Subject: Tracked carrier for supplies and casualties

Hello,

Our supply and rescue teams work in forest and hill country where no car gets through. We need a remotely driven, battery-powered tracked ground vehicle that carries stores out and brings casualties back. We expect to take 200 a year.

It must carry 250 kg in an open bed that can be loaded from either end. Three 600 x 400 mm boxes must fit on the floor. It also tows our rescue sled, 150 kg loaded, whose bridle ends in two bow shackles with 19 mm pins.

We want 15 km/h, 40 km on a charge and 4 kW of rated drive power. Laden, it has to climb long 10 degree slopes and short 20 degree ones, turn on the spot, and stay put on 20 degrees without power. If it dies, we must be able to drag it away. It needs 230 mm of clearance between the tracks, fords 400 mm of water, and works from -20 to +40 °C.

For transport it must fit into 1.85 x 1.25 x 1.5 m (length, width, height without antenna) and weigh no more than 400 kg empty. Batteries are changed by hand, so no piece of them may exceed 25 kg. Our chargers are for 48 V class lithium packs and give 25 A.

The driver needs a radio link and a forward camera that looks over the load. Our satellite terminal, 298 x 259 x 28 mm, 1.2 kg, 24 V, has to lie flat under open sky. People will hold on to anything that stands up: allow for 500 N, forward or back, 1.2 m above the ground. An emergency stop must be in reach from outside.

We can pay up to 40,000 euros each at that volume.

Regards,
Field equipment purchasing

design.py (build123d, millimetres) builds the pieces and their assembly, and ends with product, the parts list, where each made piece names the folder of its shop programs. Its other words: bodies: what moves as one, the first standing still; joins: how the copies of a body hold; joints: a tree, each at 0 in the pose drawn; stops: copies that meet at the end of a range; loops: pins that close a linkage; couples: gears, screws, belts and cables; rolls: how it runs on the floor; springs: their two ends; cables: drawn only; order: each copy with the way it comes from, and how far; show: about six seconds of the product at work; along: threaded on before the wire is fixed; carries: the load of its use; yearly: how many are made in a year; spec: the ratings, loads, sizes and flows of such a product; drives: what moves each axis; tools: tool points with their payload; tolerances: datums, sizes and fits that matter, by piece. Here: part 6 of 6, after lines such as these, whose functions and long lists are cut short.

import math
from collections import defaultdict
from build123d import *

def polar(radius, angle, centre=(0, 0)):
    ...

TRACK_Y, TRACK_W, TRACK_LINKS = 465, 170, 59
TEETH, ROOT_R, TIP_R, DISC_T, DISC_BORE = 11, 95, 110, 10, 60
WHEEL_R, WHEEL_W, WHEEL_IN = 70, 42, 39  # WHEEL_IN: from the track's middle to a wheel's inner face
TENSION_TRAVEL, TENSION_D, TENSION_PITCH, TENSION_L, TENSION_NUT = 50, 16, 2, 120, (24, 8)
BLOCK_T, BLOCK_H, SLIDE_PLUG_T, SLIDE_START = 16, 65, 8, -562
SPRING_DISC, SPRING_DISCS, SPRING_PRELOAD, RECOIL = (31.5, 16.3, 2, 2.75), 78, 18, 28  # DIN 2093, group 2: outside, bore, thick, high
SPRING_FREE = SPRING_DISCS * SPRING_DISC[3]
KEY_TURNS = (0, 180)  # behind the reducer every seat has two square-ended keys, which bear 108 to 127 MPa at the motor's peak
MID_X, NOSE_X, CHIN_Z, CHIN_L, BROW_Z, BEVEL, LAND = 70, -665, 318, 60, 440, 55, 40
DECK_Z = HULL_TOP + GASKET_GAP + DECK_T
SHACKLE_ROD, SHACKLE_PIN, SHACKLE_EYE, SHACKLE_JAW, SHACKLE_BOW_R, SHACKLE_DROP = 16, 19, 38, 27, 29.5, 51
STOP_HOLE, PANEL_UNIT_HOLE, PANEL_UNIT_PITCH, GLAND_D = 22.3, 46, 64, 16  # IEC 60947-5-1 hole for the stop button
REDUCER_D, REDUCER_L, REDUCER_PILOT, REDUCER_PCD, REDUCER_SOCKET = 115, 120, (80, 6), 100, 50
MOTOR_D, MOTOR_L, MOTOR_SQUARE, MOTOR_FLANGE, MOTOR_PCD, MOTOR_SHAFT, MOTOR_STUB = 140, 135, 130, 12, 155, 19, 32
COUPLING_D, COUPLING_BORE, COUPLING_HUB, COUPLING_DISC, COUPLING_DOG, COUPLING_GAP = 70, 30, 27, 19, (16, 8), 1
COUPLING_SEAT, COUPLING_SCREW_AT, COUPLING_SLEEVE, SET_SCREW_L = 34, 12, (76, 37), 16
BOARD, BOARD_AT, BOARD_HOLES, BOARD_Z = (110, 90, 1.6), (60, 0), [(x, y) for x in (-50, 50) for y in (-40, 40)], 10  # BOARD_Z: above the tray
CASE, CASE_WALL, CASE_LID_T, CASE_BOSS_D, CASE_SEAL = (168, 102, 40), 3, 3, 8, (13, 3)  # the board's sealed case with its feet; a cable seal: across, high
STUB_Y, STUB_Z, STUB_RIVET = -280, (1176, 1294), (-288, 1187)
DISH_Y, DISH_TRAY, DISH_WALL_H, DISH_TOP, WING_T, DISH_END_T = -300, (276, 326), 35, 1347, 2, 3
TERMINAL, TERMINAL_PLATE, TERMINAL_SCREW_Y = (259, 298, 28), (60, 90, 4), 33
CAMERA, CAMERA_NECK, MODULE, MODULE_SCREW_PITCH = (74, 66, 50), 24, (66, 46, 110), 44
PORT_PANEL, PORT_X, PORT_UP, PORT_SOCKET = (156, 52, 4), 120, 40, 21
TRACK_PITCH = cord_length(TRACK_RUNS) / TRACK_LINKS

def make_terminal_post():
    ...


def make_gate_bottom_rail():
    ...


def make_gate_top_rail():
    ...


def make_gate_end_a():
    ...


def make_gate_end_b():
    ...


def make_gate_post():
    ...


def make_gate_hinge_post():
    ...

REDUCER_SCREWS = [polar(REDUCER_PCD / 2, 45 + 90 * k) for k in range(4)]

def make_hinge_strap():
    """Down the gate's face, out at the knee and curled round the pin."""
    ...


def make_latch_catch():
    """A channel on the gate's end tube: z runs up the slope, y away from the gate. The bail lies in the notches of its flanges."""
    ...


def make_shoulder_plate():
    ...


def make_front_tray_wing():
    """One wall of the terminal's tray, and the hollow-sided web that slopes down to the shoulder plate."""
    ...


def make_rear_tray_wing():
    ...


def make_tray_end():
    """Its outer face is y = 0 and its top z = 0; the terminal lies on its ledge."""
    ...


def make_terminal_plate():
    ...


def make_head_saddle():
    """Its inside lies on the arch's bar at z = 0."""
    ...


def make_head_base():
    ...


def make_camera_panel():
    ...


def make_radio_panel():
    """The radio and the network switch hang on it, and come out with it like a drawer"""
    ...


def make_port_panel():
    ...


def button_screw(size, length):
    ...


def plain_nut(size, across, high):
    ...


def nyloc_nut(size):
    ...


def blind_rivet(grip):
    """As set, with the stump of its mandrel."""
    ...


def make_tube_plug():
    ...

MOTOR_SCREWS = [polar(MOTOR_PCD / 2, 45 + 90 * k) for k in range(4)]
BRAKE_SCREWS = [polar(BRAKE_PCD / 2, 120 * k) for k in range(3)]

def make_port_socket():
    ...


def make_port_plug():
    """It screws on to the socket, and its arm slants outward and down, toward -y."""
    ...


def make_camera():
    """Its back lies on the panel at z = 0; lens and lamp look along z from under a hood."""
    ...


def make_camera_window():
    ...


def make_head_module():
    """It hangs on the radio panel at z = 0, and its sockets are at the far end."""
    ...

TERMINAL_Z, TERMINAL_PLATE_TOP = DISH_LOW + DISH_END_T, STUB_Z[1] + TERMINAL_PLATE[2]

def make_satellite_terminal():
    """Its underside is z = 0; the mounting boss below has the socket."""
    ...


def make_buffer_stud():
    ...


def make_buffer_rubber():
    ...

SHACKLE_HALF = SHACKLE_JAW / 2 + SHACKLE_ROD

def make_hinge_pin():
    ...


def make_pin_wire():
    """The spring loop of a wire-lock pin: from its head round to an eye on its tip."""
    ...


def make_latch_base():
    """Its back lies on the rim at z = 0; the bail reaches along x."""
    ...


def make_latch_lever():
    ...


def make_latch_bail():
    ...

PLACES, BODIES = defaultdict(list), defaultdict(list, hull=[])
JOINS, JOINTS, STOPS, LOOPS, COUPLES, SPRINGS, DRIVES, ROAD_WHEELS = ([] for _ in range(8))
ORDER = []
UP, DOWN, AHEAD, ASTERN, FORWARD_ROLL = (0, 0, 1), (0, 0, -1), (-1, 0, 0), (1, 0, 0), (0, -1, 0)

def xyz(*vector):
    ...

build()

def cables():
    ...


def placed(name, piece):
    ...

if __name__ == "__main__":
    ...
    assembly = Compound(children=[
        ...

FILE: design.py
        *placed("Port panel", make_port_panel()),  # Port panel
        *placed("Port socket", make_port_socket()),  # Port socket
        *placed("Port nut", plain_nut(PORT_SOCKET, 26, 4)),  # Port nut
        *placed("Button screw M4x6, thread lock", button_screw(4, 6)),  # Button screw M4x6, thread lock
        *placed("Port plug", make_port_plug()),  # Port plug
        *placed("Camera panel", make_camera_panel()),  # Camera panel
        *placed("Camera", make_camera()),  # Camera
        *placed("Camera window", make_camera_window()),  # Camera window
        *placed("Button screw M4x8, thread lock", button_screw(4, 8)),  # Button screw M4x8, thread lock
        *placed("Radio panel", make_radio_panel()),  # Radio panel
        *placed("Network switch", make_head_module()),  # Network switch
        *placed("Radio", make_head_module()),  # Radio
        *placed("Buffer stud", make_buffer_stud()),  # Buffer stud
        *placed("Buffer rubber", make_buffer_rubber()),  # Buffer rubber
        *placed("Head saddle", make_head_saddle()),  # Head saddle
        *placed("Head base", make_head_base()),  # Head base
        *placed("Lock nut M6", nyloc_nut(6)),  # Lock nut M6
        *placed("Terminal post", make_terminal_post()),  # Terminal post
        *placed("Terminal plate", make_terminal_plate()),  # Terminal plate
        *placed("Shoulder plate", make_shoulder_plate()),  # Shoulder plate
        *placed("Front tray wing", make_front_tray_wing()),  # Front tray wing
        *placed("Rear tray wing", make_rear_tray_wing()),  # Rear tray wing
        *placed("Tray end", make_tray_end()),  # Tray end
        *placed("Button screw M4x12", button_screw(4, 12)),  # Button screw M4x12
        *placed("Satellite terminal", make_satellite_terminal()),  # Satellite terminal
        *placed("Button screw M6x12, nylon patch", button_screw(6, 12)),  # Button screw M6x12, nylon patch
        *placed("Gate bottom rail", make_gate_bottom_rail()),  # Gate bottom rail
        *placed("Gate hinge post", make_gate_hinge_post()),  # Gate hinge post
        *placed("Gate post", make_gate_post()),  # Gate post
        *placed("Gate end A", make_gate_end_a()),  # Gate end A
        *placed("Gate end B", make_gate_end_b()),  # Gate end B
        *placed("Gate top rail", make_gate_top_rail()),  # Gate top rail
        *placed("Tube plug", make_tube_plug()),  # Tube plug
        *placed("Latch catch", make_latch_catch()),  # Latch catch
        *placed("Rivet, grip 2", blind_rivet(2)),  # Rivet, grip 2
        *placed("Hinge strap", make_hinge_strap()),  # Hinge strap
        *placed("Hinge pin", make_hinge_pin()),  # Hinge pin
        *placed("Pin wire", make_pin_wire()),  # Pin wire
        *placed("Latch base", make_latch_base()),  # Latch base
        *placed("Latch lever", make_latch_lever()),  # Latch lever
        *placed("Latch bail", make_latch_bail()),  # Latch bail
    ])

OLIVE, ZINC, BLACK = "#5b5540 paint", "zinc steel", "black plastic"

MADE = {
    ("structural steel S355", OLIVE): [
        "Inner frame plate", "Outer frame plate", "Frame web", "Long frame web", "Tension block", "Pivot doubler", "Bearing plate", "Axle", "Shock post", "Cover post",
        "Bogie beam", "Scraper", "Long boss", "Short boss", "Arm plate", "Arm web", "Arm flange", "Fork plate", "Fork keeper", "Slide tube", "Slide plug", "Spring seat",
        "Sprocket", "Idler hub", "Drive hub", "Idler housing", "Drive housing", "Outrigger", "Wall rib", "Tow bracket", "Tow backing plate",
        "Hinge rail", "Hinge strap", "Left shock cover", "Right shock cover", "Shock ear", "Clevis boss", "Tail guard", "Tow eye", "Side knee A", "Side knee B"],
    ("mild steel S235", OLIVE): [
        "Hull tub", "Left hull wall", "Right hull wall", "Bulkhead", "Fan bulkhead", "Deck ledge", "Pack guide", "Clamp post", "Tray post", "Pack clamp",
        "Wall nut", "Deck nut", "Hinge lug", "Latch catch", "Loom guard", "Air duct", "Duct cheek"],
    ("stainless steel 304", "stainless steel"): ["Long sleeve", "Short sleeve"],
    ("structural steel S355", ZINC): ["Thrust plate"],
    ("steel C45", ZINC): ["Idler shaft"],
    ("hardened shaft steel", "bright steel"): ["Spring rod"],
    ("steel C45", OLIVE): ["End washer"],
    ("alloy steel 42CrMo4", "blackened steel"): ["Drive shaft", "Output stub"],
    ("aluminium 5052-H32", OLIVE): [
        "Front deck", "Battery hatch", "Rear deck", "Left side skin", "Right side skin", "Outer skin", "Side doubler", "Mast cleat", "Mast gusset", "Brace cap",
        "Shoulder plate", "Front tray wing", "Rear tray wing", "Tray end", "Terminal plate",
        "Head saddle", "Head base", "Head shell", "Head pad", "Head wall", "Rear head wall", "Head lid", "Head roof"],
    ("aluminium 5052-H32", "#2e3032 paint"): ["Camera panel", "Radio panel", "Port panel"],
    ("aluminium 5052-H32", "aluminium"): ["Equipment tray"],
    ("aluminium 6063-T6", OLIVE): [
        "Side rib", "Gate bottom rail", "Gate top rail", "Gate post", "Gate hinge post", "Gate end A", "Gate end B",
        "Mast leg", "Left mast brace", "Right mast brace", "Left arch slope", "Right arch slope", "Arch bar", "Terminal post"],
    ("aluminium 6061-T6", OLIVE): ["Seal carrier"],
    ("PBT-GF30", BLACK): ["Wheel"],  # it does not swell in the wet, and so keeps its grip on the bearings
    ("PP", BLACK): ["Wheel cap"],
    ("foam", "black rubber"): ["Deck gasket", "Pack pad"],  # closed-cell EPDM
    ("FR4", "green"): ["Control board"],
}


def bought(name, material, finish, grams, *threads, **words):
    return {"bought": name, "material": material, "finish": finish, "grams": grams, **({"threads": list(threads)} if threads else {}), **words}


def thread(male, size, pitch, start, end):
    return {"male": male, "d": size, "pitch": pitch, "from": xyz(start), "to": xyz(end)}


def tapped(size, pitch, points, z0, z1):
    return [thread(False, size, pitch, (x, y, z0), (x, y, z1)) for x, y in points]


def male(size, pitch, z0, z1):
    return thread(True, size, pitch, (0, 0, z0), (0, 0, z1))


def female(size, pitch, z0, z1):
    return thread(False, size, pitch, (0, 0, z0), (0, 0, z1))


STANDARDS = {"Button screw": "ISO7380", "Cap screw": "ISO4762", "Bolt": "ISO4017", "Lock nut": "ISO10511", "Set screw": "ISO4026"}
SHOCK = "air spring shock absorber 276 x 26, with clevis"
REDUCER = "two-stage planetary reducer 16:1, size 115, 260 N m, input to 6500 rpm, hollow output 25 with two keyways"
MOTOR = "brushless motor 48 V 2 kW 2400 rpm, 8 N m, to 6100 rpm at constant power, 16 N m peak, with Hall sensors and winding thermistor, IP54"
BRAKE = "spring-applied holding brake 12 N m, 24 V 30 W, keyed hub 19, with hand release lever"
RELEASE = "twist-lock T-handle control with Bowden cable, 30 travel, sealed guide M16 x 1.5, with position switch 1 NC 10 A"
COUPLING = "Oldham coupling 70 x 75, bores 30 with two keyways, 200 N m, 400 N m peak, 1.4 offset, greased, with sleeve"
SELF_ALIGNING = "sealed spherical roller bearing SB22205, 25 x 52 x 18, 44 kN static"
AXIAL_FAN = "axial fan 92 x 92 x 25, 24 V 6 W, 130 m3/h, 110 Pa"
VENT = "louvred air vent 112 x 32 with washable filter mat and gasket, IP55"
ENCLOSURE = "die-cast enclosure 140 x 102 x 43 with feet, gasket, breather and split cable seals, IP66"
STOP_BUTTON = "latching emergency stop button for a 22 mm hole, low head, 2 NC 10 A, IP67"
ISOLATOR = "battery isolator switch 60 V 200 A, rotary with detent, IP67"
LOOM_SOCKET = "circular panel socket M12, 5 pins, keyed, 4 A, IP67, for a 16 mm hole"
SOCKET = "circular panel socket SP21, 12 pins, IP68"
CAMERA_UNIT = "IP driving camera 24 V 4 W with infrared lamp, IP67"
WHIP = "glass-fibre whip antenna 868 MHz, 50 ohm, N bulkhead base"
BUFFER = "rubber buffer mount 20 x 15 M6, two studs 18 mm"
SCREW_SEAL = "bonded seal M10, 10.7 x 16 x 1.5, nitrile, 400 bar"
SHACKLE = "bow shackle 5/8 in, 3.25 t, with isolator"
LOCK_PIN = "wire lock pin 10 x 50"
LATCH = "toggle latch 220 x 44, wire bail, for padlock, 2500 N"
MODULE_SCREWS = [(way * MODULE_SCREW_PITCH / 2, 0) for way in (-1, 1)]
BOUGHT = {
    **{name: {"bought": name.split(",")[0].replace(kind, standard), "finish": "blackened steel" if name.startswith(("Button screw M10", "Bolt M10x20")) else ZINC}
       for name in PLACES for kind, standard in STANDARDS.items() if name.startswith(kind)},
    **{f"Rivet, grip {grip}": bought(f"sealed blind rivet ISO 15973 4.8 x {length}, dome head", "aluminium AlMg3.5", OLIVE, 1.2, set=True)
       for grip, length in ((2, 8), (3, 8), (4, 9.5), (5, 11), (6, 11), (7, 13))},
    "Tension screw": {"bought": "ISO4017 M16x120"},
    "Tension lock nut": {"bought": "ISO4035 M16"},
    # The 6204 and the 6005 are bought with rubber seals, 2RS
    "Wheel bearing inner ring": {"bought": "BEARING 6204"},
    "Wheel bearing outer ring": {"bought": "BEARING 6204"},
    "Hub bearing inner ring": {"bought": "BEARING 6005"},
    "Hub bearing outer ring": {"bought": "BEARING 6005", "finish": "#a4483c plastic"},
    "Drive bearing inner ring": bought(SELF_ALIGNING, "bearing steel", "bright steel", 80),
    "Drive bearing outer ring": bought(SELF_ALIGNING, "bearing steel", "#a4483c plastic", 100),
    "Wheel spacer": bought("support washer DIN 988 S 20 x 28 x 2", "spring steel", "bright steel", 4.7),
    "Circlip": bought("shaft circlip DIN 471 20 x 1.2, groove 19 x 1.3", "spring steel", "blackened steel", 1.3, flexible=True),
    "Bush": bought("flanged plain bush 20 x 23 x 16.5, flange 30, plastic", "fibre-filled bearing plastic", "dark grey plastic", 3.1),
    "Clevis bush": bought("wrapped composite bush 10 x 12 x 12, PTFE lined", "steel with bronze and PTFE lining", "tin", 3),
    "Frame dowel": bought("dowel pin ISO 8734 8 m6 x 16, stainless", "stainless steel 420, hardened", "stainless steel", 6.2),
    "Plate dowel": bought("dowel pin ISO 8734 6 m6 x 12, stainless", "stainless steel 420, hardened", OLIVE, 2.6),
    "Recoil spring": bought(f"stack of {SPRING_DISCS} disc springs 31.5 x 16.3 x 2, 2.75 high, DIN 2093 group 2, in series, free length {SPRING_FREE}, 140 N/mm, phosphated", "spring steel", "blackened steel", 700),
    "Clevis screw": bought("shoulder screw 10 x 25, M8, ISO 7379, 12.9", "alloy steel 12.9", ZINC, 30, male(8, 1.25, 0, -13)),
    "Drive key": bought("parallel key DIN6885 B 8 x 7 x 40, steel C45", "steel C45", "bright steel", 17.6),
    "Coupling key": bought("parallel key DIN6885 B 8 x 7 x 28, steel C45", "steel C45", "bright steel", 12.3),
    "Coupling hub": bought(COUPLING, "steel C45", "blackened steel", 680,
                           *[thread(False, 8, 1.25, *[(*polar(r, turn), COUPLING_SCREW_AT) for r in (COUPLING_D / 2, COUPLING_BORE / 2 + 3.3)]) for turn in KEY_TURNS]),
    "Coupling disc": bought(COUPLING, "ductile iron", "blackened steel", 280),
    "Coupling sleeve": bought(COUPLING, "rubber NBR", "black rubber", 35),
    "Motor key": bought("parallel key DIN6885 A 6 x 6 x 20, steel C45", "steel C45", "bright steel", 5.3),
    "Shaft seal": bought("rotary shaft seal 35 x 47 x 7, type AS, nbr", "rubber", "black rubber", 12),
    "O ring": {"bought": "ORING 118x2.5", "material": "rubber NBR"},
    "Bonded seal ring": bought(SCREW_SEAL, ZINC, ZINC, 0.89),
    "Bonded seal lip": bought(SCREW_SEAL, "rubber NBR", "black rubber", 0.07),
    "Gate bumper": bought("self-adhesive rubber foot 20 x 10", "polyurethane rubber", "black rubber", 2.5),
    "Track": bought(f"steel-corded rubber track belt {TRACK_W} x 60 x {TRACK_LINKS}, 60 mm pitch", "rubber", "#34363a rubber", 23600),
    "Shock body": bought(SHOCK, "aluminium", "aluminium", 500),
    "Shock sleeve": bought(SHOCK, "stainless steel", "stainless steel", 19),
    "Shock air can": bought(SHOCK, "aluminium", "#1fa5c4 paint", 45),
    "Shock rod": bought(SHOCK, "steel", "chrome", 300),
    "Reducer housing": bought(REDUCER, "steel", "dark grey paint", 6400, *tapped(10, 1.5, REDUCER_SCREWS, 0, -20), *tapped(8, 1.25, MOTOR_SCREWS, -REDUCER_L, MOTOR_FLANGE - REDUCER_L)),
    "Reducer output": bought(REDUCER, "steel", "bright steel", 1200),
    "Reducer input": bought(REDUCER, "steel", "bright steel", 400),
    "Motor case": bought(MOTOR, "aluminium", "black paint", 2500, *tapped(6, 1, BRAKE_SCREWS, -MOTOR_L, 14 - MOTOR_L)),
    "Motor stator": bought(MOTOR, "electrical steel and copper", "copper", 3100),
    "Motor Hall sensors": bought(MOTOR, "FR4", "green", 30),
    "Motor rotor": bought(MOTOR, "steel and magnets", "bright steel", 2100),
    "Brake body": bought(BRAKE, "mild steel S235", ZINC, 2340),
    "Brake disc": bought(BRAKE, "steel hub, aluminium disc with linings", BLACK, 255),
    "Brake lever": bought(BRAKE, "mild steel S235", ZINC, 160),
    "Release body": bought(RELEASE, "stainless steel", "stainless steel", 45, male(GLAND_D, 1.5, 0, -12)),
    "Release handle": bought(RELEASE, "stainless steel", "yellow plastic", 35),
    "Release nut": bought(RELEASE, "stainless steel", "stainless steel", 8, female(GLAND_D, 1.5, 0, 5)),
    "Release switch": bought(RELEASE, "pa6", BLACK, 18),
    "Pack buffer": bought("self-adhesive D-profile strip 20 x 6, 30 long, sponge rubber", "foam, closed-cell EPDM", "black rubber", 0.8),
    "Clamp washer": bought("thick washer DIN 7349 6.4 x 17 x 3", "steel", ZINC, 4.6),
    "Battery pack": bought("lithium NMC battery pack 50.4 V 79 Ah, with BMS protection, 80 A fuse, thermistors, heater and fire barriers between the cells", "aluminium case", "dark grey paint", 22000),
    "Motor controller": bought("brushless motor controller 48 V, 60 A, 120 A peak, with field weakening, CAN", "aluminium case", "aluminium", 1300),
    "Contactor": bought("DC contactor 48 V 200 A with precharge, 24 V coil", "pa6", BLACK, 550),
    "Main fuse": bought("fuse holder with 125 A 80 V main fuse and 30 A 80 V charge fuse", "pa6", BLACK, 180),
    "Converter fuse": bought("fuse holder with 10 A 80 V fuse", "pa6", BLACK, 60),
    "Converter": bought("DC-DC converter 48 V to 24 V 10 A, fused", "aluminium case", "aluminium", 450),
    "Return bar": bought("bus bar terminal block 250 A, eight studs", "brass", "brass", 280),
    "Brake chopper": bought("brake chopper for a 48 V link, self-powered, switching at 60 V, 120 A", "aluminium case", "aluminium", 380),
    "Dump resistor": bought("aluminium-housed braking resistor 0.5 ohm 300 W, 10 kJ pulse, with thermal cut-out, IP65", "aluminium case", "aluminium", 620),
    "Board case": bought(ENCLOSURE, "aluminium A380", "grey paint", 340, *tapped(3, 0.5, BOARD_HOLES, BOARD_Z, CASE_WALL)),
    "Board case lid": bought(ENCLOSURE, "aluminium A380", "grey paint", 125),
    "Fan frame": bought(AXIAL_FAN, "pbt, glass-filled", BLACK, 50),
    "Fan rotor": bought(AXIAL_FAN, "pbt, glass-filled", "dark grey plastic", 34),
    "Stop button body": bought(STOP_BUTTON, "pa6", "yellow plastic", 14, male(22, 1.5, -0.5, -13)),
    "Stop button head": bought(STOP_BUTTON, "pa6", "red plastic", 14),
    "Stop button nut": bought(STOP_BUTTON, "pa6", "grey plastic", 4, female(22, 1.5, 0, 6)),
    "Stop button contacts": bought(STOP_BUTTON, "pa6", "grey plastic", 28),
    "Isolator body": bought(ISOLATOR, "pa6", BLACK, 220),
    "Isolator knob": bought(ISOLATOR, "pa6", "red plastic", 20),
    "Charge socket": bought("charging socket 60 V 30 A with cap, IP67", "pa6", BLACK, 140),
    "Vent": bought(VENT, "asa", BLACK, 12),
    "Vent filter mat": bought(VENT, "open-cell polyester foam", "grey plastic", 0.3),
    "Drain valve": bought("push-in umbrella drain valve, one way, for a 12 mm hole, 3 mm panel", "rubber EPDM", "black rubber", 1.2, flexible=True),
    "Hatch pull": bought("flush pull with closed cup and gasket, 112 x 50 x 15", "stainless steel 304", OLIVE, 65),
    "Loom socket": bought(LOOM_SOCKET, "brass", "nickel", 20, male(GLAND_D, 1.5, 0, -12), male(12, 1, 3, 10)),
    "Loom socket nut": bought(LOOM_SOCKET, "brass", "nickel", 4, female(GLAND_D, 1.5, 0, 4)),
    "Loom plug": bought("circular angled plug M12, 5 pins, keyed, 4 A, IP67", "polyurethane", BLACK, 14, female(12, 1, 3, 10)),
    "Skin grommet": bought("rubber grommet for a 32 mm hole, 32 x 25, 2 mm panel", "rubber", "black rubber", 4, flexible=True),
    "Bulkhead grommet": bought("rubber grommet for a 40 mm hole, 40 x 32, 3 mm panel", "rubber", "black rubber", 6, flexible=True),
    "Mast grommet": bought("rubber grommet for a 20 mm hole, 20 x 15, 2 mm panel", "rubber", "black rubber", 2, flexible=True),
    "Port socket": bought(SOCKET, "pa6", BLACK, 14, male(PORT_SOCKET, 1, 0, -13), male(PORT_SOCKET - 1, 1, 3, 11)),
    "Port nut": bought(SOCKET, "pa6", BLACK, 2, female(PORT_SOCKET, 1, 0, 4)),
    "Port plug": bought("circular angled plug SP21, 12 pins, IP68", "pa6", "#1f55a8 plastic", 30, female(PORT_SOCKET - 1, 1, 3, 11)),
    "Camera": bought(CAMERA_UNIT, "aluminium", "#1c1d1f paint", 330, *tapped(4, 0.7, MODULE_SCREWS, 0, 8)),
    "Camera window": bought(CAMERA_UNIT, "glass", "#101a1c plastic", 12),
    "Network switch": bought("Ethernet switch with CAN gateway and terminal supply, 24 V 6 W, IP67", "aluminium case", "aluminium", 300, *tapped(4, 0.7, MODULE_SCREWS, 0, 8)),
    "Radio": bought("control radio 868 MHz, 24 V 5 W, IP67", "aluminium case", "aluminium", 280, *tapped(4, 0.7, MODULE_SCREWS, 0, 8)),
    "Whip base": bought(WHIP, "aluminium", "#3c3f42 paint", 150, male(GLAND_D, 1, 0, -12)),
    "Whip rod": bought(WHIP, "glass fibre", "#d5dae2 plastic", 70),
    "Whip nut": bought(WHIP, "brass", "nickel", 5, female(GLAND_D, 1, 0, 4)),
    "Satellite terminal": bought("flat satellite terminal 298 x 259, 24 V 40 W", "pc", OLIVE, 1200,
                                 *tapped(6, 1, [(0, STUB_Y - DISH_Y + way * TERMINAL_SCREW_Y) for way in (-1, 1)], TERMINAL_PLATE_TOP - TERMINAL_Z, TERMINAL_PLATE_TOP - TERMINAL_Z + 12)),
    "Buffer stud": bought(BUFFER, "zinc steel", ZINC, 8.6, male(6, 1, 0, -18)),
    "Buffer rubber": bought(BUFFER, "rubber, 55 shore a", "black rubber", 3.9, flexible=True),
    "Shackle bow": bought(SHACKLE, "forged steel", "#17181a paint", 460, thread(False, SHACKLE_PIN, 2.5, (0, SHACKLE_JAW / 2, 0), (0, SHACKLE_HALF + 3, 0))),
    "Shackle pin": bought(SHACKLE, "forged steel", "#17181a paint", 180, thread(True, SHACKLE_PIN, 2.5, (0, SHACKLE_JAW / 2, 0), (0, SHACKLE_HALF + 5, 0))),
    "Shackle isolator": bought(SHACKLE, "polyurethane rubber", "#f0302c plastic", 30),
    "Shackle washer": bought("shackle washer 19 x 40 x 5, polyurethane", "polyurethane rubber", "#f0302c plastic", 4),
    "Hinge pin": bought(LOCK_PIN, "steel", ZINC, 43),
    "Pin wire": bought(LOCK_PIN, "spring steel", ZINC, 5, flexible=True),
    "Latch base": bought(LATCH, "steel", OLIVE, 55),
    "Latch lever": bought(LATCH, "steel", OLIVE, 110),
    "Latch bail": bought(LATCH, "steel", OLIVE, 40),
    "Tube plug": bought("flat tube end plug for tube 40 x 20 x 1-2", "polyethylene", BLACK, 4),
}
PIECES = {name: {"folder": name.lower().replace(" ", "_"), "material": material, "finish": finish} for (material, finish), names in MADE.items() for name in names} | BOUGHT
PIECES["Tension block"]["threads"] = [female(TENSION_D, TENSION_PITCH, 0, BLOCK_T)]
PAYLOAD_KG = 250


def driving(distance, arm, seconds):
    wheels = {name: round(math.degrees(distance / WHEEL_R)) for name in ROAD_WHEELS}
    sprockets = {drive["joint"]: round(360 * distance / (TEETH * TRACK_PITCH)) for drive in DRIVES}
    return {"move": {"roll": distance, **sprockets, **wheels, "left arm": arm, "right arm": arm}, "seconds": seconds}


# Supply rails
#   50.4 V, 125 A: two packs in parallel (8.0 kWh, an 80 A fuse in each, 16 mm2 leads) > main fuse > isolator > contactor, in 25 mm2 (10 mm cables),
#       > both motor controllers, in 16 mm2 (8 mm cables); back over the return bar. Each controller draws 55 A at most from the packs.
#       The brake chopper lies across the controllers' side of the contactor, and feeds itself from there. When the contactor or a pack opens at speed,
#       the motors' 85 V would charge the controllers: it then holds them at 60 V, and burns 3 kJ at 120 A or less in the dump resistor (8 mm cables).
#       The charge socket reaches the packs through the 30 A fuse. A short 16 mm2 link feeds the converter's 10 A fuse from the contactor's live side.
#   24 V, 10 A: converter > control board > contactor coil, brakes and fans, and through a 4 A fuse the mast loom to the head and the terminal.
#   3.3 V, 0.1 A: made on the control board for its controller and CAN driver.
# Each motor has three single 16 mm2 phase cables (60 A rated, 120 A peak) and a 5 mm cable for its Hall sensors and thermistor from its own motor controller.
# Each brake (1.25 A), each fan and the contactor's coil has a two-core cable from a switched output of the board; each kind has a latching plug of its own size.
# The stop button's contacts and the brake release's switch lie in series in the 24 V feed of the coil and of both brakes, and the board senses each.
#   Pressed, the button drops the contactor and the brakes close. While the release is out, the contactor cannot close, and the operator is told why.
# The CAN bus runs from the board to each motor controller and on to the pack of that side, and with 24 V through the socket in the right wall,
#   the right leg and the head's right port to the network switch, whose leads take 24 V and Ethernet to the radio, the camera and, by the left port, the terminal.
product = {
    "name": "Tracked unmanned ground vehicle, a carrier robot",
    "yearly": 200,
    "pieces": PIECES,
    "bodies": dict(BODIES),
    "joins": JOINS,
    "joints": JOINTS,
    "stops": STOPS,
    "loops": LOOPS,
    "couples": COUPLES,
    "springs": SPRINGS,
    "rolls": {"along": xyz(AHEAD), "wheels": []},  # it rolls on its two tracks, and no wheel touches the ground
    "drives": DRIVES,
    "tools": [{"on": "Rear deck-1", "at": [MID_X, 0, DECK_Z], "payload_kg": PAYLOAD_KG}],
    "carries": [{"on": ["Front deck-1", "Battery hatch-1", "Rear deck-1"], "newtons": round(9.81 * PAYLOAD_KG)}],
    "tolerances": {"together": [["Outer frame plate", "Bearing plate"]]},
    "cables": cables(),
    "order": ORDER,
    "show": [driving(450, 0, 2), driving(650, 11, 1), driving(850, 0, 1), driving(500, 0, 2)],
    "spec": {"size": [1600, 1100, None], "grams": 330000, "volts": 50.4, "watts": 2600, "run_hours": 2.7, "use": "vehicle, outdoor",  # watts: the mean draw laden on soft ground, 40 km at 15 km/h
             "hot": {"Battery pack-1": 45, "Battery pack-2": 45}},  # the heaters lie among the cells, and the BMS cuts them off at this temperature
}
